**Background**

Sugar-beet growers are losing herbicides, and hand weeding costs more every season. They need a solar-powered field robot that patrols two crop rows by itself, recognises weeds and kills them mechanically.

**Goals**
- Reach any weed between the two rows, and up to 90 mm outside them.
- Cut 15 mm below the surface, against a steady soil force of 1.5 kg on a tool.
- Treat two weeds a second.
- Travel at 0.8 m/s on clean stretches.
- Work up to 14 hours a day in season without mains charging, also in low sun, and 10 hours of normal weeding with no sun.

**Constraints**
- Rows are 560 mm apart and plants up to 300 mm tall. Everything low except the weeding tools stays 150 mm from the stems.
- Slopes to 15 %, soft soil, and 40 mm bumps under one wheel with all wheels kept on the ground.
- For transport it fits a bed of 1.6 m across by 1.25 m along the robot.
- Mass ready to work: 88 kg.
- 36 V electrical system; enclosures to IP65.
- An emergency stop within reach on both sides. It must hold on the slope when stopped, and be towable off the field.
- 50 robots a year. Build cost under €18,000 each, and under €25,000 for all tooling together.
- The maker is a small farm-machinery firm with a general machine shop, welding, sheet-metal work, printers and electronics assembly. Regional suppliers offer castings, forgings, mouldings, formed plastics, extrusions, rubber, gears, coating and circuit boards.

# The design

**What the field asks**

I size for 100 kg, because sealed drives on every axis rarely come in under their budget. That is 245 N a wheel. In soft soil I take a rolling resistance of 0.2: 196 N, plus 146 N for the slope and 30 N for two tools. The total is 372 N, or 15 N m a wheel on a 330 mm tyre.

**A portal over two rows**

A body that runs between two rows could be only 560 - 2 x 150 = 260 mm wide, too narrow to carry a square metre of panel. So the robot straddles two rows on two narrow pods, each with two wheels in line.

Two 40 x 2.5 aluminium cross tubes at 635 mm height join the pods through four 50 mm posts. The posts lean 17 degrees, because they start between the tyres and end under a longer deck. Milled nodes clamp the tubes. A welded portal would be lighter, but clamps let the pods be aligned at assembly and need no large welding jig.

**Why the track is 1,200 mm**

Wheels centred in the furrows would give 1,120 mm. The tyre's inner face would then stand 507 mm from the middle, and the right tool's edge reaches about 512 mm on its way down. At 1,200 mm the tyre moves out of its path, and the pod cover still clears the next row by 174 mm.

**Four geared hubs and no steering**

Steered wheels would add four axes. Driving the two sides at different speeds needs none. With a side friction of 0.6 and the same rolling resistance, a turn on the spot takes about 23 N m a wheel.

A direct-drive motor for that torque would be large and heavy. I use a 1.4 N m brushless motor and a stepped planetary set of 16.3:1. This gives 1.4 x 16.3 x 0.9 = 20.5 N m at 5 A, and twice that at peak. Each rotor has a spring-applied brake of 1.2 N m, or 19.5 N m at the wheel, where the slope asks for 6.

The hub turns on a 6005 and a 6003 bearing on a fixed hollow steel axle. In a turn the larger bearing sees about 430 N, against a static rating of some 6 kN.

**Keeping four wheels down**

Each wheel hangs on a 240 mm swing arm with 6 degrees each way, about 45 mm at the axle. A 40 mm bump under one wheel is shared as 10 mm at each corner. The spring gives 26 N/mm and is drawn up by 18.6 mm, so 480 N. Over levers of 75 and 217 mm that is 166 N at the wheel, which with the wheel's own weight of some 80 N carries 100 kg. Drawn up by 15.6 mm, for the 88 kg target, it would let the robot ride about 10 mm low and leave only 13 mm upward.

**Two hoes that the robot pulls**

A tool on a cross slide would need a rail some 800 mm long, open to dust. Instead each hoe trails on a rod. One axis swings it sideways, a second strikes it into the soil beyond the weed, and the robot's own travel draws it through.

A cycle takes about 0.7 s: 70 degrees of swing at 300 deg/s, down and up at 400 deg/s, and the cut. One arm would treat 1.4 weeds a second, so there are two.

The worst strike load is a level hoe: 14.7 N at 0.55 m is 8.1 N m, and the hoe's own weight adds 1.2. The actuator gives 1.5 x 7.6 x 0.9 = 10.3 N m continuously and about 30 at peak. Swing needs less, yet all four axes use the same sealed actuator, which serves the cost target through one set of parts.

**When a hoe meets a stone**

The strike axis drives through a friction clutch: 2 faces x 0.3 x 2,400 N x 0.0236 m = 34 N m, above the drive's peak. At the clamp's mouth, 80 mm from the axis, the rod then carries 29 N m. A 16 x 1 steel tube sees 175 MPa, or about 290 with the swing drive's peak torque across it at working depth, against a yield of 355. Buffers end both axes' travel. They give both their zero at the start, and the strike axis again after a slip.

**A panel that tilts**

The 205 W panel is 1,400 x 710 mm and lies across the robot, since lengthwise it would exceed the transport bed. With the sun at 20 degrees a flat panel catches 34 % of the light. Tilted 50 degrees toward it, it catches 94 %. The gain comes only on passes driven toward the sun.

The panel weighs about 9 kg, its centre 0.33 m behind the hinge. When flat, the actuator's lever is 76 mm, so lifting takes about 390 N of its 1,000. Its screw locks itself. Raising the panel also opens the way to the electronics box.

**Made fifty at a time**

An injection mould for the pod covers alone could use up the tooling money, so they are vacuum-formed in ASA and trimmed on a router. Camera housings are printed. Hub shells and actuator housings are turned and milled from 6061, which needs no dies. The electronics box and the pod walls are laser-cut and bent from 5052. One saddle, milled from a block, serves ten places on the frame.

**Power, leads and stopping**

Two 36 V 14 Ah packs hang inside the pods, 1,008 Wh together. Wheel drives lie in sealed trays on the pod plates, and arm drives sit inside the actuators, so only supply, an enable line and CAN bus run to the arms. Wheel leads enter through the hollow axles. The strike leads hang in loops long enough for the swing.

A stop button on either side opens the contactor and holds every drive in reset, so the brakes fall in. A tow key lifts them again.

**Assembly and service**

Hubs, actuators, pods and the box are built and tested on the bench. The pods take the posts, the cross tubes join them, then the beam with arms and box, the hoes, the deck and the panel follow. The outer rim flange is a separate ring, so a tyre comes off with the motor still sealed. White covers pull off past the posts.

**Check**

- Reach: met. The blade's middle passes the rows by 106 mm on the left and 138 on the right. The two fields overlap at the centre, so software must keep the blades apart.
- Depth: met, about 19 mm at 47.5 degrees of strike.
- Soil force: to be tested. A level hoe takes 9.3 of 10.3 N m, with little in hand, and the gears' efficiency of 0.9 is assumed.
- Two weeds a second: 2.8 by calculation; to be tested in soil.
- Following rows and recognising weeds: to be tested in the crop. Cameras and computer are drawn, the software is still to come.
- Speed: met, 0.89 m/s at rated wheel speed.
- 10 hours without sun: to be tested. At an estimated average of 85 W the packs last 11.9 hours; full speed in soft soil would more than halve that.
- 14-hour day: missed on rows across a low sun, otherwise to be tested. It needs 1,190 Wh, or 5.8 hours of full sun, and across a low sun a flat panel catches at most 14 x 0.34 = 4.76. The panel must grow to at least 1,190 / 4.76 = 250 W, and further by what haze and charging cost, which must be measured.
- Crop height: met under the arms, 329 mm with the suspension on its stops. Missed where the left hoe reaches outside its row: its rod crosses the row at about 270 mm at full swing, under 200 for a weed 50 mm out, and drags through the leaves. The right rod also crosses its row below 300 mm for weeds up to 50 mm out. Both arms must move outward until their rods start over the rows, with new swing limits.
- Stem distance: met, 174 mm outside and about 225 inside.
- Slope and holding: met, 15 of 20.5 N m to climb and 6 of 19.5 to hold.
- Bumps: met on level ground, where at 100 kg each wheel has 23 mm upward for its 10 mm share. Every 2 kg more take about 2 mm of that. On the full slope the lower wheels may reach their stops; to be tested.
- Transport size: met, 1,448 x 1,099 mm.
- Mass: missed, about 100 kg by estimate against 88. With no cheap cure in sight, will the buyer take 100 kg, and at least 2 more for the larger panel?
- 36 V: met, from two 36 V packs. IP65: to be tested; the tilt actuator is specified without a rating and must be ordered with one.
- Stops on both sides: met, one button on each outer side, 550 mm above the ground.
- Towing: met with charged packs. With flat packs 36 V must be fed in at the charging socket, as the sealed hubs have no hand release. So a 36 V 2 Ah tow battery with a plug for that socket must come with each robot; it isn't in the model yet. The brakes take 20 W and computer, cameras and lights about as much, so its 72 Wh last well over an hour. It is used with the main switch off, or the flat packs would drain it.
- Cost: not costed, neither the build against €18,000 nor the tooling against €25,000; both must be priced before release. Shared actuators, hubs and saddles, and work without dies, serve it.

Not accepted: the panel closes on the deck with no safety edge, and sensing the actuator's current is no rated guard. The deck needs a rated safety edge that stops the panel and raises it again, and the panel must rest higher than on its 3 mm pads to make room for it. The panel's rear edge comes down at about 110 mm/s, so the edge's give must be matched to the stopping distance, and the higher rests must leave no unguarded spot.

Weak spots still open: only the strike axis has a clutch, so a sideways blow goes through the swing gears. They must be shown to stand it, or get a clutch too. Without power a hoe sinks slowly to the ground, even after an emergency stop, so the strike axis needs a brake or a balancing spring. For transport the hoe is pinned level.

Open points, not yet in the model that follows:
- Holding up release: safety edge, arm positions, panel size, mass, swing overload, sinking hoes, tow battery, tilt actuator's IP rating, software, costing.

design.py (build123d, millimetres) builds the pieces and their assembly, and ends with product, the parts list, where each made piece names the folder of its shop programs. Part 1 of 5:

FILE: design.py
"""Solar-powered weeding robot: two pods on four hub motors, a tube frame, two hoe arms and a tilting panel."""

import math

from build123d import *


def sin(angle):
    return math.sin(math.radians(angle))


def cos(angle):
    return math.cos(math.radians(angle))


def circle_of(diameter, count, start=0):
    """Places on a bolt circle."""
    return [(diameter / 2 * cos(start + 360 * k / count), diameter / 2 * sin(start + 360 * k / count)) for k in range(count)]


def pair(x, y):
    return [(-x, y), (x, y)]


def four(x, y):
    return pair(x, -y) + pair(x, y)


# ---------------------------------------------------------------- Shop standards
CLEAR = {3: 3.4, 4: 4.5, 5: 5.5, 6: 6.6, 8: 9, 10: 11}  # ISO 273 medium
PITCH = {3: 0.5, 4: 0.7, 5: 0.8, 6: 1, 8: 1.25, 10: 1.5}  # ISO 261 coarse
COUNTERBORE = {4: 8, 5: 9.5, 6: 11}  # for ISO 4762 heads
SINK = 2.24  # ISO 10642 head across, per diameter
LEAD_IN = 0.5
SLIP = 0.04  # off a spigot or pin that slips into its bore
BOND = 0.06  # room for retaining compound
SEAT_PRESS, LIGHT_PRESS, DOWEL_PLAY, SEAL_T = 0.02, 0.01, 0.1, 1  # wheel bearings; thin bearings and m6 dowels; drilled holes over a dowel; bonded sealing washers
CLAMP_PLAY = 0.1  # bores over their tube, which is drawn to h11
SLIT = 4
ACCESS = 12  # hole in a tube's near wall that passes a screw head
SHEET, SHEET_BEND = 3, 4  # 5052 sheet and its inside radius
KEY_W, KEY_L, KEY_SUNK, KEY_ROOF = 6, 14, 3.5, 12.9  # DIN 6885 A 6 x 6 x 14 on a 20 shaft
BOARD_T, BOARD_HOLE = 1.6, 3.2
BRIDGE, GAP_PAD, PAD_SQUEEZE = (15.9, 11, 3.5), (14, 8, 2), 0.5  # a drive's power chip, and the soft pad between its slug and the metal
BRIDGE_GAP = BRIDGE[2] + GAP_PAD[2] - PAD_SQUEEZE
SOCKET_PITCH, SOCKET_PEG, SOCKET_PEG_IN, SOCKET_PINS_IN, SOCKET_H = 3, 3, 4.6, 10.4, 8  # Molex Micro-Fit 3.0; pegs and pins from its mouth
PHASE_PINS, PHASE_HOLE, PHASE_PINS_IN, PHASE_H = (-3.5, 0, 3.5), 1.9, 13.2, 5  # Amass MR30PW, 15 A a pole, 30 A peak
SENSE_PINS_IN, SENSE_H = 4.4, 4.2  # JST GH
FLAT_PITCH, FLAT_PINS_IN, FLAT_H = 2, 7.6, 2  # Molex Pico-Lock 2.0, 6.5 A a contact
PLUG_THREAD, PLUG_L, PLUG_TAIL, PLUG_PLAY, PLUG_NUT_T = 12, 30, 7, 0.3, 3  # M12 x 1 panel socket, IEC 61076-2
POWER_THREAD, WHEEL_THREAD, POWER_L = 17, 15, 42  # M17 x 1 power socket; a wheel's is M15 x 1, so that no lead fits another's place

# ---------------------------------------------------------------- Stance and pose
TRACK, WHEELBASE = 1200, 750
TYRE_D, TYRE_W, LUG_H, LUG_W, LUG_ANGLE, LUGS = 330, 105, 10, 13, 45, 15
TILT, TILT_MOST = 46, 50
ARM_SWINGS = (11, 5)
SWING_OUT, SWING_IN = 25, 45  # outward the blade stays clear of the rear wheel and its lead; inward it reaches the middle of the furrow
STRIKE_UP, STRIKE_DOWN = 10, 60
STRIKE_WORK = 47.5

# ---------------------------------------------------------------- Frame
TUBE_D, TUBE_WALL, TUBE_L, TUBE_Y, TUBE_Z = 40, 2.5, 1400, 280, 635
POST_D, POST_LEAN = 50, 17
POST_TOP, POST_FOOT = 26, 344  # down the post from the cross tube's centre
NODE_D, NODE_UP, NODE_DOWN = 62, 33, 95
EAR_W, EAR_REACH, EAR_SCREW, EAR_SEAT = 26, 42, 33, 7  # pinch ear of a clamp on a post
NODE_EAR_L, NODE_EAR_SCREWS = 60, (-82, -54)
NODE_TOP_SCREWS, NODE_TOP_SEAT = pair(12, 25.5), 10
NODE_FLAT, NODE_FLAT_Z = 24, 19  # from the axis, and its lower edge; the top screws' counterbores start square on this flat, which faces inward under the deck
RAIL_Z = 505
CLAMP_D, CLAMP_UP, CLAMP_DOWN = 60, 14, 46
BOSS_D, BOSS_ROOT, BOSS_END, RAIL_END, RAIL_BOLT = 50, 43, 70, 36, 56  # along the rail from the post's axis
RAIL_Y = TUBE_Y - (TUBE_Z - RAIL_Z) * sin(POST_LEAN) / cos(POST_LEAN)
RAIL_L = 2 * (RAIL_Y - RAIL_END)
CLAMP_EAR_SCREW = (CLAMP_UP - CLAMP_DOWN) / 2
SADDLE_W, SADDLE_T, SADDLE_SEAT, SADDLE_LUG, SADDLE_SCREW, SADDLE_SLIT = 68, 20, 25, 12, 27, 8
BOX_WALL, BOX_CORNER = 2, 2  # extruded box sections
BEAM_W, BEAM_H, BEAM_L, BEAM_Y = 70, 30, 1280, -55
BEAM_Z, BEAM_SEAT = RAIL_Z + SADDLE_SEAT, (BEAM_W - SADDLE_T) / 2  # a saddle stands under each web
SPREADER_L, SPREADER_W, SPREADER_T = 70, 65, 4  # lies in the beam under the screws' heads, from web to web
DECK, DECK_Z = 20, TUBE_Z + SADDLE_SEAT

# ---------------------------------------------------------------- Panel and its tilt
PANEL_W, PANEL_D, LAMINATE_T, PAD_D, PAD_H = 1400, 710, 4, 12, 3
EDGE_W, RIB_W, RIB_PITCH, BACKING_H = 30, 20, 340, 20  # backing frame
SPINE_W, SPINE_WALL = 50, 3  # its front rail and middle rib carry the tilt drive's full force
RIB_L, RIB_Y = PANEL_D - SPINE_W - EDGE_W, (SPINE_W - EDGE_W) / 2
BACKING_Z = DECK_Z + DECK + PAD_H
DECK_X, DECK_Y = (PANEL_W - DECK) / 2, (PANEL_D - DECK) / 2
EDGE_X, EDGE_Y = (PANEL_W - EDGE_W) / 2, (PANEL_D - EDGE_W) / 2
PANEL_SCREWS_Y, PANEL_PILOT = (-325, 0, 325), 3.3
PAD_Y = (100, 335)
HINGE_X, HINGE_Y, HINGE_Z, KNUCKLE_R = 648, -369, 650, 10
LEAF_W, LEAF_T, LEAF_BOLT, FORK_W, FORK_GAP, FORK_SCREW = 40, 10, 11, 60, 40.6, 18
PIN_D, PIN_HEAD, CLIP_GROOVE, CLIP_T, CLIP_SLOT, CLIP_PLAY = 8, 3, 6, 0.7, 0.8, 0.3  # groove for DIN 6799 6
LUG_T, LUG_R, LUG_GAP, LUG_FOOT, EYE_W = 6, 12, 20, 60, 19.4  # tilt drive
ANCHOR_Y, ANCHOR_Z = 240, 600
LIFT_Y, LIFT_Z = -85, 668  # the rod's eye with the panel flat
RAM_D, RAM_TUBE_D, RAM_TUBE_L, RAM_L, RAM_MOTOR_X = 20, 30, 305, 270, 38
JUNCTION_X, JUNCTION_Y, JUNCTION_SIZE = 90, -255, (90, 70, 16)

# ---------------------------------------------------------------- Pod: x along it, y up, z outboard from the wheels' plane
POD_Z = 295
COVER_L, COVER_H, COVER_FACE, COVER_DEPTH, COVER_T, COVER_DRAFT, COVER_EDGE = 510, 210, 66, 118, 3, 3, 8
COVER_RIM, COVER_HEM, COVER_CORNER, COVER_COVE, COVER_NOTCH_R = 12, 37, 12, 10, 4
COVER_NOTCH_L, COVER_NOTCH_DEPTH, COVER_POST_HOLE, COVER_SEAM, FILLER_TIP = 150, 32, 53, 1, 14
COVER_STUDS, STUD_NECK, STUD_BULB, STUD_BASE = pair(137, 65) + pair(110, -60), 7.4, 8.2, 20
GROMMET_BORE, GROMMET_HOLE, GROMMET_WEB, GROMMET_ROOM = 7.6, 12, 3, 22
POD_IN, MAIN_T, LID_T = -50, 8, 6
POD_OUT = COVER_FACE - COVER_T - LID_T
PLATE_R, PLATE_MARGIN = 97, 5
FLOOR_Y, ROOF_Y, ROOF_FLAT, ROOF_SLOPE_L = -89, 91, 128, 36  # inside faces
SOCKET_W, SOCKET_TOP, SOCKET_FLOOR = 62, 284, 6
SOCKET_L = POST_FOOT - SOCKET_TOP + SOCKET_FLOOR
SOCKET_SCREWS = pair(22, -12) + [(0, -54)]
POST_BOLT, POST_BOLT_HOLE = 32, 8.2  # below the socket's top
SWING_L, SWING_DROP, SWING_T, SWING_FACE, SWING_TRAVEL = 240, 25, 16, -60, 6
SWING_ROOT_R, SWING_TIP_R, TAIL_L, TAIL_R, SWING_POCKET = 45, 38, 62, 24, 11
PIVOT_X = WHEELBASE / 2 - SWING_L * cos(SWING_DROP)
PIVOT_Y = TYRE_D / 2 + SWING_L * sin(SWING_DROP) - POD_Z
FLANGE_D, FLANGE_PCD, FLANGE_GRIP, SPIGOT_D, SPIGOT_L = 55, 42, 8.5, 25, 6
FLANGE_DOWEL, DOWEL_SUNK, PIVOT_DOWEL_L, AXLE_DOWEL_L = 5, 8, 35, 14
JOURNAL_L, PIVOT_D, PIVOT_END_D, BUSH_WALL, BUSH_FLANGE, BUSH_PLAY, BUSH_PRESS = 12, 25, 20, 3, 1.8, 0.25, 0.1
PIVOT_BORE, PIVOT_BORE_L = 15, 110
MAIN_BUSH_D, LID_BUSH_D = FLANGE_D + 2 * BUSH_WALL, PIVOT_END_D + 2 * BUSH_WALL
LEVER_L, LEVER_T, LEVER_HUB, LEVER_UP, LEVER_DOWN = 75, 40, 64, 11, 6
SPRING_D, SPRING_WIRE, SPRING_COILS, SPRING_FREE, SPRING_POCKET = 34, 4.5, 6, 82, 36
SEAT_W, SEAT_H, SEAT_L, SEAT_SCREW = 58, 18, 46, 23
CAP_D, CAP_T, CAP_EAR, CAP_SCREWS, CAP_DRAIN = 42, 4, 12, pair(23.5, 0), 6  # under the pod's floor
SPRING_X, SPRING_Z = PIVOT_X - LEVER_L, SWING_FACE + JOURNAL_L + LEVER_T / 2
SPRING_L = PIVOT_Y - FLOOR_Y + SHEET
GUARD_GAP, GUARD_TOP, GUARD_FOOT, GUARD_ACCESS = 20, (150, 103), (205, -85), 16
GUARD_TIP = (245, 0)
WHEEL_LEAD, LEAD_RISE, P_CLIP_W, P_CLIP_T, P_CLIP_SCREW, P_CLIP_Y, P_CLIP_X = 7, 8, 10, 2, 10, 85, 140  # the wheel lead's clips on guard and swing arm
GUARD_SPACER_D, GUARD_SPACER_BORE, STOP_D, STOP_PLAY = 14, 8.5, 20, 1.5
STOPS = pair(PIVOT_X - TAIL_L * cos(SWING_DROP), PIVOT_Y + TAIL_L * sin(SWING_DROP))
GUARD_BOLTS = STOPS + pair(110, 68)
BATTERY_L, BATTERY_H, BATTERY_W, BATTERY_SCREWS = 244, 69, 75, four(100, 25)
BATTERY_Z = POD_OUT - 1 - BATTERY_W / 2
TRAY_L, TRAY_H, TRAY_DEPTH, TRAY_WALL, TRAY_FLOOR, TRAY_CORNER = 176, 94, 25, 8, 4, 6.5  # sealed tray of a pod's two wheel drives
TRAY_Y, TRAY_LEDGE = ROOF_Y - 0.5 - TRAY_H / 2, TRAY_FLOOR + BRIDGE_GAP
TRAY_BAY, TRAY_PITCH, TRAY_PLUG_Z, TRAY_GASKET_T, TRAY_SQUEEZE = 42, 50, 14, 2, 0.4
TRAY_LID_Z = TRAY_DEPTH + TRAY_GASKET_T - TRAY_SQUEEZE
TRAY_LID_SCREWS = four(TRAY_PITCH / 2, (TRAY_H - TRAY_WALL) / 2) + four(1.5 * TRAY_PITCH, (TRAY_H - TRAY_WALL) / 2) + pair((TRAY_L - TRAY_WALL) / 2, 0)
TRAY_MOUNTS = four((TRAY_L - TRAY_WALL) / 2, 25)
POD_PLUGS, POD_PLUG_Z, ROOF_NOTCH = (-TRAY_PITCH, 0, TRAY_PITCH), POD_IN + TRAY_PLUG_Z, (130, 27)
WHEEL_DRIVE_L, WHEEL_DRIVE_W, WHEEL_BRIDGE_Y, WHEEL_SOCKET_Y = 158, 64, 4, 13  # on the board, y points down
WHEEL_PHASES_Y, WHEEL_SENSE = 28, (-13, -10)  # the pins of a drive's two sockets
WHEEL_DRIVE_SCREWS = four(TRAY_PITCH / 2, 22) + four(1.5 * TRAY_PITCH, 22)

# ---------------------------------------------------------------- Hub motor: z outboard from the swing arm
RIM_D, RIM_BORE, RIM_W, RIM_PCD, RIM_SCREWS, RIM_FLANGE_D, RIM_FLANGE_T = 203, 183, 72, 193, 6, 222, 4
WHEEL_Z = -SWING_FACE
RIM_IN, RIM_OUT = WHEEL_Z - RIM_W / 2, WHEEL_Z + RIM_W / 2
BARREL_END, BARREL_LAND, BARREL_RELIEF, RIM_RING_BORE = RIM_OUT - RIM_FLANGE_T, 19, 196, 180
COVER_SCREWS, JACK_THREADS = circle_of(RIM_PCD, 3, 30), circle_of(RIM_PCD, 2, 15)
BEAD_D, BEAD_W = RIM_D - 4, RIM_W + 2  # the tyre is stretched onto its rim and squeezed between the flanges
RIM_SPIGOT, RIM_SPIGOT_BORE, RIM_CORD, RIM_GROOVE, RIM_GROOVE_D = 6, 172, 2, 2.65, 179.8
B6005, B6003, B6804 = (25, 47, 12, 32), (17, 35, 10, 22.8), (20, 32, 7, 23.8)  # bore, outside, width, inner ring
B6800, B684 = (10, 19, 5, 12.9), (4, 9, 4, 5.6)
HUB_SEAL, HUB_SEAL_Z, SKIRT_Z, SKIRT_GAP = (30, 42, 7), 9, 2, 0.5  # DIN 3760 AS, behind a skirt round the axle's flange
HUB_CLIP_GROOVE, HUB_CLIP_SLOT, HUB_CLIP_T, HUB_CLIP_LAND = 49.5, 1.85, 1.75, 3.5  # DIN 472 47 x 1.75
AXLE_FLANGE_T, AXLE_D, AXLE_BORE, AXLE_PORT, AXLE_PORT_Z = 8, 20, 10, 8, 35
INNER_BEARING_Z, ROTOR_BEARING_Z, OUTER_BEARING_Z, BEARING_FLOAT = 18, 53, 101, 1
STACK_START, STACK_END = INNER_BEARING_Z + B6005[2], 93
AXLE_NUT_D, AXLE_NUT_FACE, AXLE_NUT_T, AXLE_PITCH, NUT_SLOT = 32, 26, 6, 1, (4, 2)  # DIN 981 KM4, M20 x 1
TAB_WASHER_D, TAB_WASHER_T, TABS, TAB_SLOT_W, TAB_SLOT_FLOOR, NUT_ROOM = 36, 1, 11, 5, 8.6, 40  # DIN 5406 MB4, and its slot in the axle
AXLE_END = OUTER_BEARING_Z + B6003[2] - 0.5
HUB_BOSS_D, HUB_END, HUB_CAP_T, HUB_VENT = 56, 116, 4, (6, 0.75)
KEYS_Z = (44, 86)
STATOR_D, STATOR_BORE, STATOR_Z, STATOR_L, STATOR_COILS = 118, 80, 45, 14, 18
CARRIER_HUB, CARRIER_WEB, CARRIER_BORE, CARRIER_COLLAR = 36, (39, 44), 74, 85
CORE_GUARD_D, CORE_GUARD_T, CORE_GUARD_RISE, CORE_GUARD_BEND, CARRIER_NOSE = 62, 0.8, 4.3, 2, 29
CARRIER_START = STACK_START + CORE_GUARD_T
MAGNETS_D, MAGNETS_BORE, MAGNETS_Z, MAGNETS_L = 125, 119, 44, 16
BELL_D, BELL_WEB, BELL_PAD, BELL_HUB, BELL_FLATS, BELL_WINDOW, BELL_WINDOW_PCD = 133, (64, 68), 62, 40, 37, 20, 90
HUB_IRON = (43, 66)
BRAKE_D, BRAKE_BORE, BRAKE_L, BRAKE_PCD, BRAKE_DISC_D, BRAKE_DISC = 72, 42, 17, 60, 64, (56, 59)
SUN_D, SUN_FLANGE_D, SUN_FLANGE_T, SUN_PCD = 32, 58, 3, 50
SUN_Z = ROTOR_BEARING_Z + 2 * B6804[2]
PLANET_D, PINION_D, PLANET_PIN, PLANET_Z, PLANET_W, PLANET_END, MESH_GAP = 68, 15, 8, 71, 7, 89, 0.2
PLANETS = circle_of(SUN_D + PLANET_D, 3, 90)
RING_D = SUN_D + PLANET_D + PINION_D
RING_OUT, RING_Z, RING_END, RING_PCD, RING_SCREWS = 137, 79, 94, 127, 4
HUB_RATIO = PLANET_D / SUN_D * RING_D / PINION_D
HALL_IN, HALL_OUT, HALL_W, HALL_SCREWS, HALL_STATOR_PAD = 27, 66, 62, pair(12, 33), (-6, 50)
HALL_PHASES, HALL_SENSE = (-22.5, 55), (23, 37)  # the pins of its two sockets, which look along -y
BRAKE_LEAD_Y, LEAD_PORT, PORT_SLEEVE = 31, 7, (6.4, 5.5, 9)  # the sleeve's bore, and its ends from the axis

# ---------------------------------------------------------------- Arm actuator: z back from the output face
JOINT_D, JOINT_BORE, JOINT_PCD, JOINT_L, JOINT_PILOT, JOINT_PILOT_L = 100, 84, 92, 58, 20, 2
JOINT_FRONT, JOINT_FLOOR, JOINT_SPLIT, JOINT_BACK = 2.5, 7, 36, 55
JOINT_MOUNTS, JOINT_TIES = circle_of(JOINT_PCD, 4, 45), circle_of(JOINT_PCD, 2)
OUTPUT_D, OUTPUT_COLLAR, OUTPUT_PCD, OUTPUT_SCREWS, OUTPUT_RECESS, OUTPUT_PILOT, OUTPUT_PILOT_L = 40, 44.5, 28, 6, 1.5, 16, 3
CARRIER_SCREWS, OUTPUT_DOWELS = circle_of(OUTPUT_PCD, 3, 30), circle_of(OUTPUT_PCD, 3, 90)
OUTPUT_DOWEL, OUTPUT_DOWEL_L, OUTPUT_DOWEL_SUNK, OUTPUT_THREAD_L = 3, 20, 4, 9.2
JOINT_SEAL = (OUTPUT_D, 47, 4)
ROLLER, ROLLER_Z, ROLLER_SHOULDER = (40, 51, 5, 45.2), 9, 46  # crossed-roller ring 40 x 51 x 5
GEAR_Z, GEAR_DISC_T, GEAR_FACE, GEAR_PLAY, GEAR_PIN = ROLLER_Z + ROLLER[2], 4, 12, 0.3, 8
GEAR_TEETH_Z = GEAR_Z + GEAR_DISC_T + GEAR_PLAY
GEAR_END = GEAR_TEETH_Z + GEAR_FACE
GEAR_MODULE = 0.5
GEAR_SUN, GEAR_PLANET, GEAR_RING = (GEAR_MODULE * teeth for teeth in (15, 42, 99))
GEAR_PLANETS = circle_of(GEAR_SUN + GEAR_PLANET, 3, 90)
GEAR_FLANGE_D, GEAR_FLANGE, GEAR_PCD, GEAR_DOWEL_L = 70, (JOINT_FLOOR + 0.1, 10.5), 64, 6
GEAR_SCREWS, GEAR_DOWELS = circle_of(GEAR_PCD, 6), circle_of(GEAR_PCD, 2, 30)
GEAR_SEAT_D, GEAR_SEAT_SUNK = 7.5, 2.7  # for a screw's head on its sealing washer
SUN_PIN, SUN_PIN_L, SUN_PIN_Z = 2, 9.8, 37
JOINT_RATIO = 1 + GEAR_RING / GEAR_SUN
CORE_D, CORE_BORE, CORE_Z, CORE_L, CORE_COILS, CORE_OVERHANG = 74.4, 56, 13.5, 15, 36, 2
CUP_D, CUP_BORE, CUP_MAGNETS, CUP_RIM, CUP_DISC, SUN_SHANK, SUN_SHANK_L = 82, 79, 75, 12.5, (31.5, 33.5), 6, 9
CUP_MAGNETS_Z = (CORE_Z - 0.5, CORE_Z + CORE_L + 0.5)
SHIELD_WEB, SHIELD_BOSS, SHIELD_LIP, SHIELD_NOSE, CUP_END = (34.5, 38.5), 25, 17, 15, 45
CIRCLIP_Z, CIRCLIP_GROOVE, CIRCLIP_T = SHIELD_WEB[0] + B6800[2], 9.6, 1  # DIN 471 10 x 1
ENCODER_MAGNET = (6, 3)
DRIVE_D, DRIVE_PCD, BRIDGE_Y, PILLAR_L, PILLAR_FLATS = 76, 66, 19, 10, 5.5
MOTOR_SOCKET_Y, SUPPLY_SOCKET_Y, MOTOR_NOTCH, SUPPLY_NOTCH = 32.5, -7, 6, (12, 6.5)  # the pins of the sockets on the board's back, and the leads' ways round its edge
DRIVE_SCREWS, DRIVE_Z = circle_of(DRIVE_PCD, 3), SHIELD_WEB[1] + PILLAR_L
SHIELD_TOP = DRIVE_Z - BRIDGE_GAP
BACK_SPIGOT, BACK_CORD, BACK_GROOVE, BACK_GROOVE_D = 4, 1.5, 2, 81.6
JOINT_PLUG_Y, JOINT_PLUG_Z, JOINT_PLUG_SEAT = JOINT_D / 2 - 0.8, 45, 16.5
JOINT_VENT_ANGLE, JOINT_VENT_SEAT, JOINT_VENT_SUNK = 112.5, 12, 0.5
LEAD_WAY_ANGLE, LEAD_WAY_D, LEAD_WAY_R, LEAD_WAY_END = 292.5, 4.5, 45.5, 48  # the motor's leads pass the rotor inside the housing's wall
LEAD_WINDOW_D, LEAD_WINDOW_R, LEAD_WINDOW_H, LEAD_BUSH_D, LEAD_BUSH_R = 16, 38.5, 4.5, 7, 44
MOTOR_LEAD, POTTING, POTTING_R = 1.2, (2.5, 12, 3.5), 39

# ---------------------------------------------------------------- Hoe arms
ARM_X = 245
MOUNT_L, MOUNT_T, MOUNT_SCREWS = 122, 8, four(53, 22)
ARM_Z = BEAM_Z - MOUNT_T - JOINT_L  # the swing actuator's output face
YOKE_D, YOKE_T, YOKE_SIDE_T, YOKE_SCREWS, YOKE_STEP = 64, 10, 6, (-22, 0, 22), 1
STRIKE_X, STRIKE_DROP = -7, 60  # the strike actuator's output face from the swing's
YOKE_UNDER = OUTPUT_RECESS - YOKE_T
ROD_HUB_D, ROD_CLAMP_T, ROD_CLAMP_L, ROD_CLAMP_SIDES, ROD_OFFSET, ROD_HUB_GRIP = 64, 24, 80, (-12, 20), 10.5, 8
ROD_PINCH, ROD_PINCH_SEAT, ROD_KEY_Y, ROD_KEY_HOLE = [(13.5, 46), (13.5, 68)], 3.5, 40, 4.1
CLUTCH_D, CLUTCH_SPIGOT, CLUTCH_FLANGE, CLUTCH_WEB, LINING_T, PRESSURE_T = 54, 40, 2, 8, 1.5, 4
CLUTCH_SCREW, CLUTCH_DOWEL, CLUTCH_DOWEL_L, CLUTCH_DOWELS = 10, 4, 12, circle_of(OUTPUT_PCD, 3, 90)
DISC_SPRING, DISC_SPRING_FREE, DISC_SPRING_FITTED = (28, 10.2, 1.5), 2.2, 1.75  # EN 16983; presses with 2400 N
CLUTCH_WEB_Z = CLUTCH_FLANGE + LINING_T
PRESSURE_Z = CLUTCH_WEB_Z + CLUTCH_WEB + LINING_T
CLUTCH_END, CLUTCH_ROOM = PRESSURE_Z - 0.5, CLUTCH_D + 1
TONGUE_W, TONGUE_T, BUFFER_D, BUFFER_L = 18, 12, 10, 8  # on each output a tongue runs between two buffers on the housing
BUFFER_PIN, BUFFER_PIN_SUNK, UNDER_REAM = 5, 12, 0.02  # a dowel that only its fit holds has its hole reamed under
BUFFER_ASIDE = math.degrees(math.asin((TONGUE_W + BUFFER_D) / JOINT_PCD))
BUFFERS = [circle_of(JOINT_PCD, 1, tongue - back - BUFFER_ASIDE) + circle_of(JOINT_PCD, 1, tongue + forth + BUFFER_ASIDE)  # left swing, right swing, either strike
           for tongue, back, forth in ((90, SWING_OUT, SWING_IN), (270, SWING_IN, SWING_OUT), (90, STRIKE_DOWN, STRIKE_UP))]
CATCH_THREAD, CATCH_PIN, CATCH_HOLE, CATCH_STROKE, CATCH_HEAD = 8, 4, 4.2, 5, 5  # pins a hoe level for transport
ROD_D, ROD_WALL, ROD_START, BLADE_REACH = 16, 1, 32, 550
HOLDER_D, HOLDER_T, HOLDER_NECK, HOLDER_PLUG = 26, 14, 6, 20
ROD_L = BLADE_REACH - HOLDER_T - HOLDER_NECK - ROD_START
BLADE_D, BLADE_TOP, BLADE_T, BLADE_LAND, BLADE_BEVEL, BLADE_SCREWS = 52, 17, 3, 0.5, 25, [(0, -7), (0, 7)]
BLADE_DOWEL, BLADE_DOWEL_L, BLADE_DOWEL_SPOT = 3, 8, [(7, 3)]  # off both axes, so that the blade fits one way only

# ---------------------------------------------------------------- Electronics, cameras and fittings
CASE_L, CASE_W, CASE_H, CASE_Z = 740, 180, 50, BEAM_Z + BEAM_H
CASE_RIM_W, CASE_RIM_T, CASE_LID_T, GASKET_T, GASKET_W, GASKET_SQUEEZE = 19, 4, 2, 6, 8, 2
CASE_LID_Z, CASE_LID_GRIP = CASE_H + CASE_RIM_T + GASKET_T - GASKET_SQUEEZE, CASE_LID_T + GASKET_T - GASKET_SQUEEZE
CASE_OPENING = (CASE_L - 2 * SHEET, CASE_W - 2 * SHEET)
CASE_LID_SCREWS = four(70, CASE_W / 2 + 10) + four(210, CASE_W / 2 + 10) + four(350, CASE_W / 2 + 10) + pair(CASE_L / 2 + 10, 0)
CASE_NUTS, CLINCH_HOLE, CLINCH_THREAD_L, CLINCH_BITE, STANDOFF_THREAD_L = four(130, 20), 6.4, 7, 0.1, 5.5  # blind, so that no water follows the screws in
CASE_PLUG_Z, CASE_PLUG_PITCH = 27, 32
RAM_PLUG, SWING_PLUG, STOP_PLUG, STRIKE_PLUG, LOOM_PLUG = (CASE_PLUG_PITCH * k for k in (0, 1, 2, 3, 5))  # to both sides
LIGHT_LEAD, SWITCH_LEAD, POD_LEAD, CHARGER_LEAD, COIL_LEAD, DUMP_LEAD = 78, 97, 24, 3, -10, -14  # the controller's sockets: two along its side, four across its ends
COMPUTER_X, COMPUTER_SIZE, CHARGER_X, CHARGER_SIZE, UNIT_SCREWS = -230, (110, 120, 36), 250, (100, 120, 40), four(40, 50)
CONTACTOR, CONTACTOR_D, CONTACTOR_H, CONTACTOR_SCREWS = (160, -60), 42, 42, pair(28, 0)
RESISTOR_X, RESISTOR_SIZE, RESISTOR_SCREWS = -328, (40, 140, 20), [(0, -62), (0, 62)]
MAST_PLUGS, REAR_EYE_PLUG, SOLAR_PLUG = (COMPUTER_X - CASE_PLUG_PITCH, COMPUTER_X), COMPUTER_X + CASE_PLUG_PITCH, 320
REAR_PLUGS = [-STOP_PLUG, -SWING_PLUG, RAM_PLUG, SWING_PLUG, STOP_PLUG, *MAST_PLUGS, REAR_EYE_PLUG]
FRONT_PLUGS = [-STRIKE_PLUG, STRIKE_PLUG, COMPUTER_X, SOLAR_PLUG]
ISOLATOR_Y, START_Y, TOW_Y, CHARGE_Y = 60, 20, -20, -60  # across the switch bracket, which stands outboard on the beam's left end
SWITCH_BRACKET_H, SWITCH_BRACKET_R, SWITCH_PLUGS = 40, 10, (0, CHARGE_Y)
SWITCH_FACE = BEAM_L / 2 + SHEET_BEND + SPREADER_T
ISOLATOR_SIZE, ISOLATOR_NECK, ISOLATOR_SPINDLE, RING_NUT_T, SWITCH_THREAD, SWITCH_DEPTH = (36, 36, 50), 10, 6, 6, 19, 32
SPINDLE_SUNK = 9
SPINDLE_START = CASE_OPENING[0] / 2 + ISOLATOR_NECK - SPINDLE_SUNK
SPINDLE_L = SWITCH_FACE - ISOLATOR_NECK + SPINDLE_SUNK - SPINDLE_START
CONTROLLER_L, CONTROLLER_W, CONTROLLER_SCREWS, STANDOFF_L, STANDOFF_HOLE = 230, 110, four(110, 42) + [(0, -42), (0, 24)], 10, 4.2
TERMINALS, TERMINAL_PINS, TERMINAL_HOLE = [(88, -12), (88, -30)], four(2.94, 2.94), 1.85  # M4 terminals for the ring lugs of the battery rail and the motor rail
POD_FUSES, FUSE_PINS, FUSE_HOLE = [(way * 86, POD_LEAD + way * SOCKET_PITCH) for way in (-1, 1)], four(4.96, 1.7), 1.78  # holders for mini blade fuses
DOWN_CAMERA, DOWN_CAMERAS, DOWN_SCREW, LEAD_HOLE = (42, 42, 23), pair(55, -62), 14, 6
LIGHT_L, LIGHT_H, LIGHT_Z, LIGHT_SCREW = 285, 10, 13, 130
EYE_L, EYE_H, EYE_DEPTH, EYE_Z, EYE_R, EYE_BLEND, EYE_WALL = 165, 58, 150, 681, 10, 20, 3.5  # camera housing
EYE_TAIL_H, EYE_SLOPE, EYE_ROOM, EYE_PLUG, EYE_PLUG_X, INSERT_D, INSERT_L = 25, (70, 115), 55, 62, 50, 6, 8
SHELF_W, SHELF_T, SHELF_START, SHELF_END = 80, DECK_Z - EYE_Z + EYE_H / 2, 104, 167  # under the housing's tail, from its window
SHELF_SCREWS = pair(28, 114) + pair(28, 140)
WINDOW_T, WINDOW_RIM, WINDOW_PLAY, LAMP_W, LAMP_H, LAMPS = 3, 2.5, 0.2, 18, 30, pair(66, 7)
STEREO_SIZE, STEREO_Z, STEREO_SCREW = (90, 25, 25), 18, 22.5
STOP_SADDLE_Y, STOP_OFFSET, STOP_RISE, STOP_FACE, STOP_HOLE = 135, 40, 20, 42, 22.3  # IEC 60947-5-1, 22 mm
BRACKET_T, BRACKET_EYE = 4, 36  # steel, for a blow of the palm
MAST_X, MAST_Y, MAST_L, MAST_PLATE_W, MAST_PLATE_T, MAST_STUD, MAST_STUD_L = 728, 335, 635, 32, 8, 12, 12
REFLECTOR_SIZE = (90, 16, 4)
LOOM, PACK_LEAD, SOLAR_LEAD, ARM_LEAD, LEAD, THIN, CORE, COAX = 10, 7, 6, 6, 5, 4, 3.2, 3  # cables
LOOM_SPOT, STOP_LEAD_SPOT, SOLAR_SPOT, MAST_LEAD_SPOTS = (-25.5, 0), (-5, -23), (-16.5, 16.5), ((-11.6, 0), (-11.6, -4))  # y and z from the centre of the tube that each is tied to
TIE_W, TIE_T, LOOM_TIES, MAST_TIES, SOLAR_TIE = 4.8, 1.2, (230, 330, 430), (-180, 120, 340, 560), 295

UP = (Align.CENTER, Align.CENTER, Align.MIN)
DOWN = (Align.CENTER, Align.CENTER, Align.MAX)


# ================================================================ Features
def top(z):
    """A face that looks along +z."""
    return Plane.XY.offset(z)


def under(z):
    """A face that looks along -z; y changes its sign on it."""
    return Plane((0, 0, z), x_dir=(1, 0, 0), z_dir=(0, 0, -1))


def flipped(spots):
    return [(x, -y) for x, y in spots]


def facing(origin, normal, x_dir):
    return Plane(origin, x_dir=x_dir, z_dir=normal)


def section(*corners):
    """Half section of a turned piece, from (diameter, z) corners; a third number is a chamfer there."""
    points, outline = [Vector(corner[0] / 2, corner[1]) for corner in corners], []
    for k, (point, corner) in enumerate(zip(points, corners)):
        neighbours = (points[k - 1], points[(k + 1) % len(points)])
        outline += [point + (other - point).normalized() * corner[2] for other in neighbours] if len(corner) > 2 else [point]
    with BuildSketch(Plane.XZ) as sketch:
        Polygon(*outline, align=None)
    return sketch.sketch


def ring(bore, outside, start, end):
    return section((bore, start), (outside, start), (outside, end), (bore, end))


def strap(*circles):
    """Outline round a row of (x, y, radius) circles, with straight flanks."""
    with BuildSketch() as sketch:
        for x, y, radius in circles:
            with Locations((x, y)):
                Circle(radius)
        for (x0, y0, r0), (x1, y1, r1) in zip(circles, circles[1:]):
            way = math.degrees(math.atan2(y1 - y0, x1 - x0))
            flare = math.degrees(math.acos((r0 - r1) / math.hypot(x1 - x0, y1 - y0)))
            right, left = way - flare, way + flare
            Polygon(*[(x + r * cos(a), y + r * sin(a)) for x, y, r, a in ((x0, y0, r0, right), (x1, y1, r1, right), (x1, y1, r1, left), (x0, y0, r0, left))], align=None)
    return sketch.sketch


def folded(inside, thickness, radius):
    """Edge view of a bent strip whose inside face turns left at each corner."""
    points = [Vector(*point) for point in inside]
    normals = [(b - a).normalized().cross(Vector(0, 0, 1)) for a, b in zip(points, points[1:])]
    mitres = [normals[0], *[(m + n) / (1 + m.dot(n)) for m, n in zip(normals, normals[1:])], normals[-1]]
    outside = [point + mitre * thickness for point, mitre in zip(points, mitres)]
    with BuildSketch() as sketch:
        with BuildLine():
            FilletPolyline(*outside, radius=radius + thickness)
            Line(outside[-1], points[-1])
            FilletPolyline(*points, radius=radius)
            Line(points[0], outside[0])
        make_face()
    return sketch.sketch


def holes(face, spots, diameter, depth):
    with Locations(face), Locations(*spots):
        Cylinder(diameter / 2, depth, align=DOWN, mode=Mode.SUBTRACT)


def tapped(face, spots, size, depth):
    """Blind threads, drilled three pitches deeper."""
    holes(face, spots, size, depth)
    holes(face, spots, round(size - PITCH[size] + 0.01, 1), depth + 3 * PITCH[size])


def countersunk(face, spots, size, depth):
    holes(face, spots, CLEAR[size], depth)
    with Locations(face), Locations(*spots):
        Cone(size / 2, SINK * size / 2, (SINK - 1) * size / 2, align=DOWN, mode=Mode.SUBTRACT)


def counterbored(face, spots, size, sunk, depth):
    holes(face, spots, CLEAR[size], depth)
    holes(face, spots, COUNTERBORE[size], sunk)


def seat(face, spots, diameter, depth):
    """A bore with its lead-in."""
    holes(face, spots, diameter, depth)
    with Locations(face), Locations(*spots):
        Cone(diameter / 2, diameter / 2 + LEAD_IN, LEAD_IN, align=DOWN, mode=Mode.SUBTRACT)


def box_section(width, height, length, wall=BOX_WALL):
    """Extruded box section along x, standing on z = 0."""
    with BuildSketch(Plane.YZ.offset(-length / 2)) as sketch:
        with Locations((0, height / 2)):
            RectangleRounded(width, height, BOX_CORNER)
            Rectangle(width - 2 * wall, height - 2 * wall, mode=Mode.SUBTRACT)
    extrude(sketch.sketch, amount=length)


def screwed_down(spots, size, height):
    """Screws that bear inside a box section on its lower wall."""
    holes(top(height), spots, ACCESS, BOX_WALL)
    holes(top(BOX_WALL), spots, CLEAR[size], BOX_WALL)


def on_post(down, across=0):
    """Where a point lies in the pod that is so far down the rear post and so far outward of its axis."""
    return (TUBE_Y - down * sin(POST_LEAN) + across * cos(POST_LEAN), TUBE_Z - POD_Z - down * cos(POST_LEAN) - across * sin(POST_LEAN))


def post_flank(across, height):
    """The x in the pod, at this height, of a line parallel to the rear post."""
    x, y = on_post(0, across)
    return x - (y - height) * sin(POST_LEAN) / cos(POST_LEAN)


def socket_pegs(middle, columns):
    """Where the pegs of a board's socket stand along its mouth."""
    return [middle] if columns < 4 else [middle + way * ((columns - 1) * SOCKET_PITCH / 2 - 2.15) for way in (-1, 1)]


def both_ends(spots):
    return [(way * x, y) for way in (-1, 1) for x, y in spots]


SOCKET_HOLES = both_ends([on_post(SOCKET_TOP - y, x) for x, y in SOCKET_SCREWS])
POST_BOLTS = both_ends([on_post(SOCKET_TOP + POST_BOLT)])
SEAT_HOLES = both_ends([(SPRING_X + way * SEAT_SCREW, FLOOR_Y + SEAT_H / 2) for way in (-1, 1)])
PANEL_SCREWS = both_ends([(EDGE_X, y) for y in PANEL_SCREWS_Y])
TRAY_HOLES = [(x, y + TRAY_Y) for x, y in TRAY_MOUNTS]
WALL_IN = SOCKET_W / 2 + 0.5


# ================================================================ Frame
def make_cross_tube():
    with BuildPart() as part:
        revolve(ring(TUBE_D - 2 * TUBE_WALL, TUBE_D, -TUBE_L / 2, TUBE_L / 2), Axis.Z)
    return part.part


def make_post():
    """z = 0 is the cross tube's centre."""
    with BuildPart() as part:
        revolve(ring(POST_D - 2 * TUBE_WALL, POST_D, -POST_FOOT, -POST_TOP), Axis.Z)
        holes(Plane.YZ.offset(POST_D / 2), [(0, -SOCKET_TOP - POST_BOLT)], POST_BOLT_HOLE, POST_D)
    return part.part


def make_lower_rail():
    with BuildPart() as part:
        revolve(ring(TUBE_D - 2 * TUBE_WALL, TUBE_D, -RAIL_L / 2, RAIL_L / 2), Axis.Z)
        holes(Plane.YZ.offset(TUBE_D / 2), [(0, way * (RAIL_Y - RAIL_BOLT)) for way in (-1, 1)], CLEAR[6], TUBE_D)
    return part.part


def eared_collar(diameter, way):
    """Outline of a clamp on a post, with its pinch ear toward +y or -y."""
    with BuildSketch() as sketch:
        Circle(diameter / 2)
        with Locations((0, way * EAR_REACH / 2)):
            RectangleRounded(EAR_W, EAR_REACH, 3)
        fillet([v for v in sketch.vertices() if abs(math.hypot(v.X, v.Y) - diameter / 2) < 0.01 and way * v.Y > 1], 8.5)
    return sketch.sketch


def pinch_screws(spots):
    """Screws across an ear: clear on the +x side of the slit, tapped on the other."""
    holes(Plane.YZ.offset(NODE_D), spots, COUNTERBORE[6], NODE_D - EAR_SEAT)
    holes(Plane.YZ.offset(EAR_SEAT), spots, CLEAR[6], EAR_SEAT)
    holes(Plane.YZ, spots, 6, NODE_D)


def make_corner_node():
    """Pinches the post below and the cross tube above."""
    with BuildPart() as part:
        extrude(top(-NODE_DOWN) * eared_collar(NODE_D + 1, -1), amount=NODE_EAR_L)
        with BuildSketch(top(NODE_UP)):
            Circle(NODE_D / 2)
        extrude(amount=NODE_EAR_L - NODE_DOWN - NODE_UP)
        seat(under(-NODE_DOWN), [(0, 0)], POST_D + CLAMP_PLAY, NODE_DOWN - POST_TOP)
        holes(Plane.YZ.offset(NODE_D), [(0, 0)], TUBE_D + CLAMP_PLAY, 2 * NODE_D)
        with BuildSketch(Plane.XZ):
            with Locations((0, -NODE_DOWN)):
                SlotOverall(2 * NODE_EAR_L + 2 * SLIT, SLIT, rotation=90)
        extrude(amount=NODE_D, mode=Mode.SUBTRACT)
        Box(2 * NODE_D, SLIT, NODE_UP, align=UP, mode=Mode.SUBTRACT)
        pinch_screws([(-EAR_SCREW, z) for z in NODE_EAR_SCREWS])
        with Locations((0, -NODE_FLAT, NODE_FLAT_Z)):
            Box(NODE_D, NODE_D, NODE_UP, align=(Align.CENTER, Align.MAX, Align.MIN), mode=Mode.SUBTRACT)
        counterbored(Plane.XZ.offset(NODE_FLAT), NODE_TOP_SCREWS, 6, NODE_FLAT - NODE_TOP_SEAT, NODE_FLAT)
        tapped(Plane.XZ, NODE_TOP_SCREWS, 6, 17)
    return part.part


RAIL_WAY = facing((0, 0, 0), (0, -cos(POST_LEAN), -sin(POST_LEAN)), (1, 0, 0))  # along the lower rail, in a post's frame


def rail_clamp_outline():
    stub = BOSS_END + 6
    with BuildSketch() as outline:
        add(eared_collar(CLAMP_D, 1))
        with Locations((0, -stub / 2)):
            Rectangle(BOSS_D + 2, stub)
        fillet([v for v in outline.vertices() if abs(math.hypot(v.X, v.Y) - CLAMP_D / 2) < 0.01 and v.Y < -1], 12)
    return outline.sketch


def make_rail_clamp():
    """Pinches the post and takes the lower rail's end."""
    with BuildPart() as part:
        extrude(top(-CLAMP_DOWN) * rail_clamp_outline(), amount=CLAMP_DOWN + CLAMP_UP)
        split(bisect_by=RAIL_WAY.offset(BOSS_ROOT), keep=Keep.BOTTOM)
        with Locations(RAIL_WAY.offset(BOSS_ROOT)):
            Cylinder(BOSS_D / 2, BOSS_END - BOSS_ROOT, align=UP)
        seat(RAIL_WAY.offset(BOSS_END), [(0, 0)], TUBE_D + CLAMP_PLAY, BOSS_END - RAIL_END + 0.5)
        seat(top(CLAMP_UP), [(0, 0)], POST_D + CLAMP_PLAY, CLAMP_UP + CLAMP_DOWN)
        with Locations((0, EAR_REACH / 2, -CLAMP_DOWN)):
            Box(SLIT, EAR_REACH, CLAMP_UP + CLAMP_DOWN, align=UP, mode=Mode.SUBTRACT)
        pinch_screws([(EAR_SCREW, CLAMP_EAR_SCREW)])
        holes(Plane.YZ.offset(BOSS_D / 2), [(-RAIL_BOLT * cos(POST_LEAN), -RAIL_BOLT * sin(POST_LEAN))], CLEAR[6], BOSS_D)
    return part.part


def saddle_outline():
    with BuildSketch() as outline:
        Circle(SADDLE_SEAT - 0.5)
        with Locations((0, (SADDLE_SEAT - SADDLE_LUG) / 2)):
            RectangleRounded(SADDLE_W, SADDLE_SEAT + SADDLE_LUG, 2)
        fillet([v for v in outline.vertices() if abs(v.Y + SADDLE_LUG) < 0.01 and abs(v.X) < SADDLE_SEAT], 6.5)
    return outline.sketch


def make_saddle():
    """Seat on a 40 tube, which runs along z; the screw at +x also draws the slit shut."""
    screws = facing((0, SADDLE_SEAT, 0), (0, 1, 0), (1, 0, 0))
    with BuildPart() as part:
        extrude(saddle_outline(), amount=SADDLE_T / 2, both=True)
        seat(top(SADDLE_T / 2), [(0, 0)], TUBE_D + CLAMP_PLAY, SADDLE_T)
        with Locations((SADDLE_W / 4, SADDLE_SLIT)):
            Box(SADDLE_W / 2, SLIT, SADDLE_T, mode=Mode.SUBTRACT)
        holes(screws, pair(SADDLE_SCREW, 0), CLEAR[6], SADDLE_SEAT - SADDLE_SLIT)
        holes(screws, pair(SADDLE_SCREW, 0), 6, 2 * SADDLE_SEAT)
    return part.part


SPREADER_SCREWS = four(SADDLE_SCREW, BEAM_SEAT)
BEAM_SCREWS = both_ends([(TRACK / 2 + x, y) for x, y in SPREADER_SCREWS])
FORK_SCREWS = both_ends([(HINGE_X + x, 0) for x, _ in pair(FORK_SCREW, 0)])


def make_arm_beam():
    with BuildPart() as part:
        box_section(BEAM_W, BEAM_H, BEAM_L)
        screwed_down(BEAM_SCREWS, 6, BEAM_H)
        screwed_down([(way * ARM_X + x, y) for way in (-1, 1) for x, y in MOUNT_SCREWS], 6, BEAM_H)
        holes(under(0), CASE_NUTS, ACCESS, BOX_WALL)
        holes(top(BEAM_H), CASE_NUTS, CLEAR[5], BOX_WALL)
    return part.part


def make_beam_spreader():
    with BuildPart() as part:
        with BuildSketch():
            RectangleRounded(SPREADER_L, SPREADER_W, 3)
        extrude(amount=SPREADER_T)
        holes(top(SPREADER_T), SPREADER_SCREWS, CLEAR[6], SPREADER_T)
    return part.part


def make_switch_bracket():
    """Its foot is the spreader in the beam's left end; its face holds the controls outside the frame"""
    face, height = SWITCH_FACE - TRACK / 2, BEAM_H - BOX_WALL + CASE_PLUG_Z
    back = face - SPREADER_T
    with BuildPart() as part:
        edge = folded([(-SPREADER_L / 2, SPREADER_T), (back, SPREADER_T), (back, height)], SPREADER_T, SHEET_BEND)
        extrude(Plane.XZ * edge, amount=SPREADER_W / 2, both=True)
        with BuildSketch(Plane.YZ.offset(back)):
            with Locations((0, height)):
                RectangleRounded(ISOLATOR_Y - CHARGE_Y + SWITCH_BRACKET_H, SWITCH_BRACKET_H, SWITCH_BRACKET_R)
        extrude(amount=SPREADER_T)
        for y, diameter in ((ISOLATOR_Y, STOP_HOLE), (START_Y, SWITCH_THREAD + PLUG_PLAY), (TOW_Y, SWITCH_THREAD + PLUG_PLAY), (CHARGE_Y, PLUG_THREAD + PLUG_PLAY)):
            holes(Plane.YZ.offset(face), [(y, height)], diameter, SPREADER_T)
        holes(top(SPREADER_T), SPREADER_SCREWS, CLEAR[6], SPREADER_T)
    return part.part


def make_deck_side():
    with BuildPart() as part:
        box_section(DECK, DECK, PANEL_D)
        screwed_down([(way * TUBE_Y + x, 0) for way in (-1, 1) for x, _ in pair(SADDLE_SCREW, 0)], 6, DECK)
    return part.part


def make_deck_front():
    with BuildPart() as part:
        box_section(DECK, DECK, PANEL_W - 2 * DECK)
        screwed_down(FORK_SCREWS, 6, DECK)
    return part.part


def make_deck_rear():
    with BuildPart() as part:
        box_section(DECK, DECK, PANEL_W - 2 * DECK)
    return part.part

def make_camera_shelf():
    """Welded under the deck's rail; z = 0 is its underside, and y counts from the camera's window"""
    with BuildPart() as part:
        with BuildSketch():
            with Locations((0, (SHELF_START + SHELF_END) / 2)):
                RectangleRounded(SHELF_W, SHELF_END - SHELF_START, 4)
        extrude(amount=-SHELF_T)
        holes(top(0), SHELF_SCREWS, CLEAR[5], SHELF_T)
    return part.part


def make_mast_plate():
    """Welded under the deck's side; the mast stands at the origin."""
    reach = MAST_X - DECK_X + DECK / 4
    with BuildPart() as part:
        with BuildSketch():
            Circle(MAST_PLATE_W / 2)
            with Locations((-reach / 2, 0)):
                Rectangle(reach, MAST_PLATE_W)
            Circle(MAST_STUD / 2, mode=Mode.SUBTRACT)
        extrude(amount=MAST_PLATE_T)
    return part.part


def make_stop_bracket(hand):
    """Stands on a saddle, and holds the stop button beside it, facing +x."""
    back = STOP_FACE - BRACKET_T
    with BuildPart() as part:
        edge = folded([(-SADDLE_W / 2 - 3, BRACKET_T), (back, BRACKET_T), (back, STOP_RISE)], BRACKET_T, SHEET_BEND)
        extrude(Plane.XZ * edge, amount=SADDLE_T / 2, both=True)
        with BuildSketch(Plane.YZ.offset(back)):
            with Locations((0, STOP_RISE)):
                Circle(SADDLE_T / 2)
            with Locations((hand * STOP_OFFSET / 2, STOP_RISE)):
                Rectangle(STOP_OFFSET, SADDLE_T)
            with Locations((hand * STOP_OFFSET, STOP_RISE)):
                Circle(BRACKET_EYE / 2)
                Circle(STOP_HOLE / 2, mode=Mode.SUBTRACT)
        extrude(amount=BRACKET_T)
        holes(top(BRACKET_T), pair(SADDLE_SCREW, 0), CLEAR[6], BRACKET_T)
    return part.part


def make_stop_bracket_left():
    return make_stop_bracket(1)


def make_stop_bracket_right():
    return make_stop_bracket(-1)


# ================================================================ Panel backing, hinges and tilt lugs
def make_backing_front():
    """The hinges' screws bear inside it, and are reached through its far wall."""
    screws = [(way * HINGE_X + x, BACKING_H / 2) for way in (-1, 1) for x, _ in pair(LEAF_BOLT, 0)]
    with BuildPart() as part:
        box_section(SPINE_W, BACKING_H, PANEL_W - 2 * EDGE_W, SPINE_WALL)
        holes(Plane.XZ.offset(SPINE_WALL - SPINE_W / 2), screws, ACCESS, SPINE_WALL)
        holes(Plane.XZ.offset(SPINE_W / 2), screws, CLEAR[5], SPINE_WALL)
    return part.part


def make_backing_rear():
    with BuildPart() as part:
        box_section(EDGE_W, BACKING_H, PANEL_W - 2 * EDGE_W)
    return part.part


def make_backing_spine():
    with BuildPart() as part:
        box_section(SPINE_W, BACKING_H, RIB_L, SPINE_WALL)
    return part.part


def make_backing_side():
    with BuildPart() as part:
        box_section(EDGE_W, BACKING_H, PANEL_D)
        holes(top(BACKING_H), [(y, 0) for y in PANEL_SCREWS_Y], PANEL_PILOT, BOX_WALL)
    return part.part


def make_backing_rib():
    with BuildPart() as part:
        box_section(RIB_W, BACKING_H, RIB_L)
    return part.part


def fork_gap():
    with BuildSketch(Plane.XZ) as gap:
        RectangleRounded(2 * KNUCKLE_R + 8, FORK_GAP, 3.2)
    return gap.sketch


def make_hinge_fork():
    """The pin lies along z, x points to the rear and y up."""
    rail = -DECK_Y - HINGE_Y
    with BuildPart() as part:
        with BuildSketch():
            Circle(KNUCKLE_R)
            with Locations(((rail + DECK / 2) / 2, 0)):
                Rectangle(rail + DECK / 2, 2 * KNUCKLE_R)
        extrude(amount=FORK_W / 2, both=True)
        extrude(fork_gap(), amount=KNUCKLE_R, both=True, mode=Mode.SUBTRACT)
        seat(top(FORK_W / 2), [(0, 0)], PIN_D, FORK_W)
        holes(Plane.XZ.offset(KNUCKLE_R), [(rail, way * FORK_SCREW) for way in (-1, 1)], 6, 2 * KNUCKLE_R)
    return part.part


LEAF_FACE, LEAF_FOOT = -PANEL_D / 2 - HINGE_Y, BACKING_Z - HINGE_Z


def make_hinge_leaf():
    """Lies as the fork does; screwed to the backing's front face from inside it."""
    head = LEAF_FOOT + BACKING_H
    with BuildPart() as part:
        with BuildSketch() as outline:
            Circle(KNUCKLE_R)
            Polygon((-KNUCKLE_R, 0), (KNUCKLE_R, 0), (LEAF_FACE, LEAF_FOOT), (LEAF_FACE, head), (LEAF_FACE - LEAF_T, head), (LEAF_FACE - LEAF_T, LEAF_FOOT - 3), align=None)
            fillet(outline.vertices().sort_by_distance((LEAF_FACE - LEAF_T, LEAF_FOOT - 3))[0], 10)
        extrude(amount=LEAF_W / 2, both=True)
        seat(top(LEAF_W / 2), [(0, 0)], PIN_D + 0.2, LEAF_W)
        holes(Plane.YZ.offset(LEAF_FACE), [(LEAF_FOOT + BACKING_H / 2, way * LEAF_BOLT) for way in (-1, 1)], 5, LEAF_T)
    return part.part


def make_pin(grip):
    """Headed pin; the head bears on z = 0."""
    groove = -grip - CLIP_PLAY
    with BuildPart() as part:
        revolve(section((0, PIN_HEAD), (1.5 * PIN_D, PIN_HEAD, LEAD_IN), (1.5 * PIN_D, 0), (PIN_D - SLIP, 0), (PIN_D - SLIP, groove - 4, LEAD_IN), (0, groove - 4)), Axis.Z)
        revolve(ring(CLIP_GROOVE, PIN_D, groove - CLIP_SLOT, groove), Axis.Z, mode=Mode.SUBTRACT)
    return part.part


TILT_GRIP = LUG_GAP + 2 * LUG_T


def make_hinge_pin():
    return make_pin(FORK_W)


def make_tilt_pin():
    return make_pin(TILT_GRIP)


def make_anchor_lug():
    """Notched to the rear cross tube and welded"""
    eye = (ANCHOR_Y - TUBE_Y, ANCHOR_Z - TUBE_Z)
    with BuildPart() as part:
        extrude(strap((0, 0, TUBE_D / 2 + 6), (*eye, LUG_R)), amount=LUG_T)
        split(bisect_by=Plane((0, 0, 0), z_dir=(*eye, 0)).offset(2), keep=Keep.TOP)
        holes(top(LUG_T), [(0, 0)], TUBE_D, LUG_T)
        holes(top(LUG_T), [eye], PIN_D + 0.2, LUG_T)
    return part.part


def make_lift_lug():
    """Welded under the spine, with the pin at the origin"""
    head = BACKING_Z - LIFT_Z
    with BuildPart() as part:
        with BuildSketch():
            Circle(LUG_R)
            Polygon((LUG_R * cos(35), -LUG_R * sin(35)), (LUG_FOOT / 2, head - 2), (LUG_FOOT / 2, head), (-LUG_FOOT / 2, head), (-LUG_FOOT / 2, head - 2), (-LUG_R * cos(35), -LUG_R * sin(35)), align=None)
        extrude(amount=LUG_T)
        holes(top(LUG_T), [(0, 0)], PIN_D + 0.2, LUG_T)
    return part.part


# ================================================================ Pod
def pod_outline():
    """The cover's oval, cut back along the end walls to clear the tyres."""
    flank = WALL_IN + SHEET + PLATE_MARGIN
    low, high = post_flank(flank, -COVER_H), post_flank(flank, COVER_H)
    with BuildSketch() as sketch:
        SlotCenterToCenter(COVER_L - COVER_H, 2 * PLATE_R)
        Polygon((-low, -COVER_H), (low, -COVER_H), (high, COVER_H), (-high, COVER_H), align=None, mode=Mode.INTERSECT)
    return sketch.sketch


def make_main_plate():
    """The pod's inboard wall; z = 0 is its outer face."""
    with BuildPart() as part:
        extrude(pod_outline(), amount=MAIN_T)
        seat(under(0), flipped(pair(PIVOT_X, PIVOT_Y)), MAIN_BUSH_D, MAIN_T)
        countersunk(under(0), flipped(SOCKET_HOLES + SEAT_HOLES), 6, MAIN_T)
        holes(top(MAIN_T), GUARD_BOLTS + POST_BOLTS, CLEAR[8], MAIN_T)
        countersunk(under(0), flipped(TRAY_HOLES), 4, MAIN_T)
    return part.part


def make_pod_lid():
    """Closes the pod under the white cover"""
    with BuildPart() as part:
        extrude(pod_outline(), amount=LID_T)
        holes(top(LID_T), pair(PIVOT_X, PIVOT_Y), LID_BUSH_D, LID_T)
        countersunk(top(LID_T), SOCKET_HOLES, 6, LID_T)
        holes(top(LID_T), COVER_STUDS, GROMMET_HOLE, LID_T)
        holes(top(LID_T), COVER_STUDS, GROMMET_ROOM, LID_T - GROMMET_WEB)
    return part.part


WALL_W = POD_OUT - POD_IN - 0.5


def make_pod_wall():
    """Floor and both end walls; water drains at the lid, and all that is electric in the pod is sealed by itself. The springs go in through the floor."""
    end, corner = on_post(SOCKET_TOP + 10, WALL_IN), post_flank(WALL_IN, FLOOR_Y)
    floor = facing((0, FLOOR_Y, SPRING_Z - POD_IN), (0, 1, 0), (1, 0, 0))
    with BuildPart() as part:
        extrude(folded([(-end[0], end[1]), (-corner, FLOOR_Y), (corner, FLOOR_Y), end], SHEET, SHEET_BEND), amount=WALL_W, dir=(0, 0, 1))
        holes(floor, pair(SPRING_X, 0), SPRING_POCKET + 0.5, SHEET)
        holes(floor, both_ends([(SPRING_X + x, y) for x, y in CAP_SCREWS]), CLEAR[5], SHEET)
    return part.part


def make_pod_roof():
    """The battery hangs from it; z = 0 lies on the main plate."""
    end = (ROOF_FLAT + ROOF_SLOPE_L * cos(POST_LEAN), ROOF_Y - ROOF_SLOPE_L * sin(POST_LEAN))
    face = facing((0, ROOF_Y + SHEET, -POD_IN), (0, 1, 0), (1, 0, 0))
    with BuildPart() as part:
        extrude(folded([end, (ROOF_FLAT, ROOF_Y), (-ROOF_FLAT, ROOF_Y), (-end[0], end[1])], SHEET, SHEET_BEND), amount=WALL_W, dir=(0, 0, 1))
        holes(face, [(x, z - BATTERY_Z) for x, z in BATTERY_SCREWS], CLEAR[6], SHEET)
        with BuildSketch(facing((0, ROOF_Y, 0), (0, 1, 0), (1, 0, 0))):
            RectangleRounded(ROOF_NOTCH[0], 2 * ROOF_NOTCH[1], 6)
        extrude(amount=SHEET, mode=Mode.SUBTRACT)
    return part.part


def make_post_socket():
    """Joins post, main plate and lid; the post comes down y."""
    with BuildPart() as part:
        with BuildSketch(top(POD_IN)):
            with Locations((0, -SOCKET_L / 2)):
                RectangleRounded(SOCKET_W, SOCKET_L, 4)
        extrude(amount=POD_OUT - POD_IN)
        seat(facing((0, 0, 0), (0, 1, 0), (1, 0, 0)), [(0, 0)], POST_D + CLAMP_PLAY, SOCKET_L - SOCKET_FLOOR)
        tapped(top(POD_OUT), SOCKET_SCREWS, 6, 16)
        tapped(under(POD_IN), flipped(SOCKET_SCREWS), 6, 16)
        holes(under(POD_IN), [(0, POST_BOLT)], POST_BOLT_HOLE, -POD_IN)
        holes(top(POD_OUT), [(0, -POST_BOLT)], 8, POD_OUT)
    return part.part
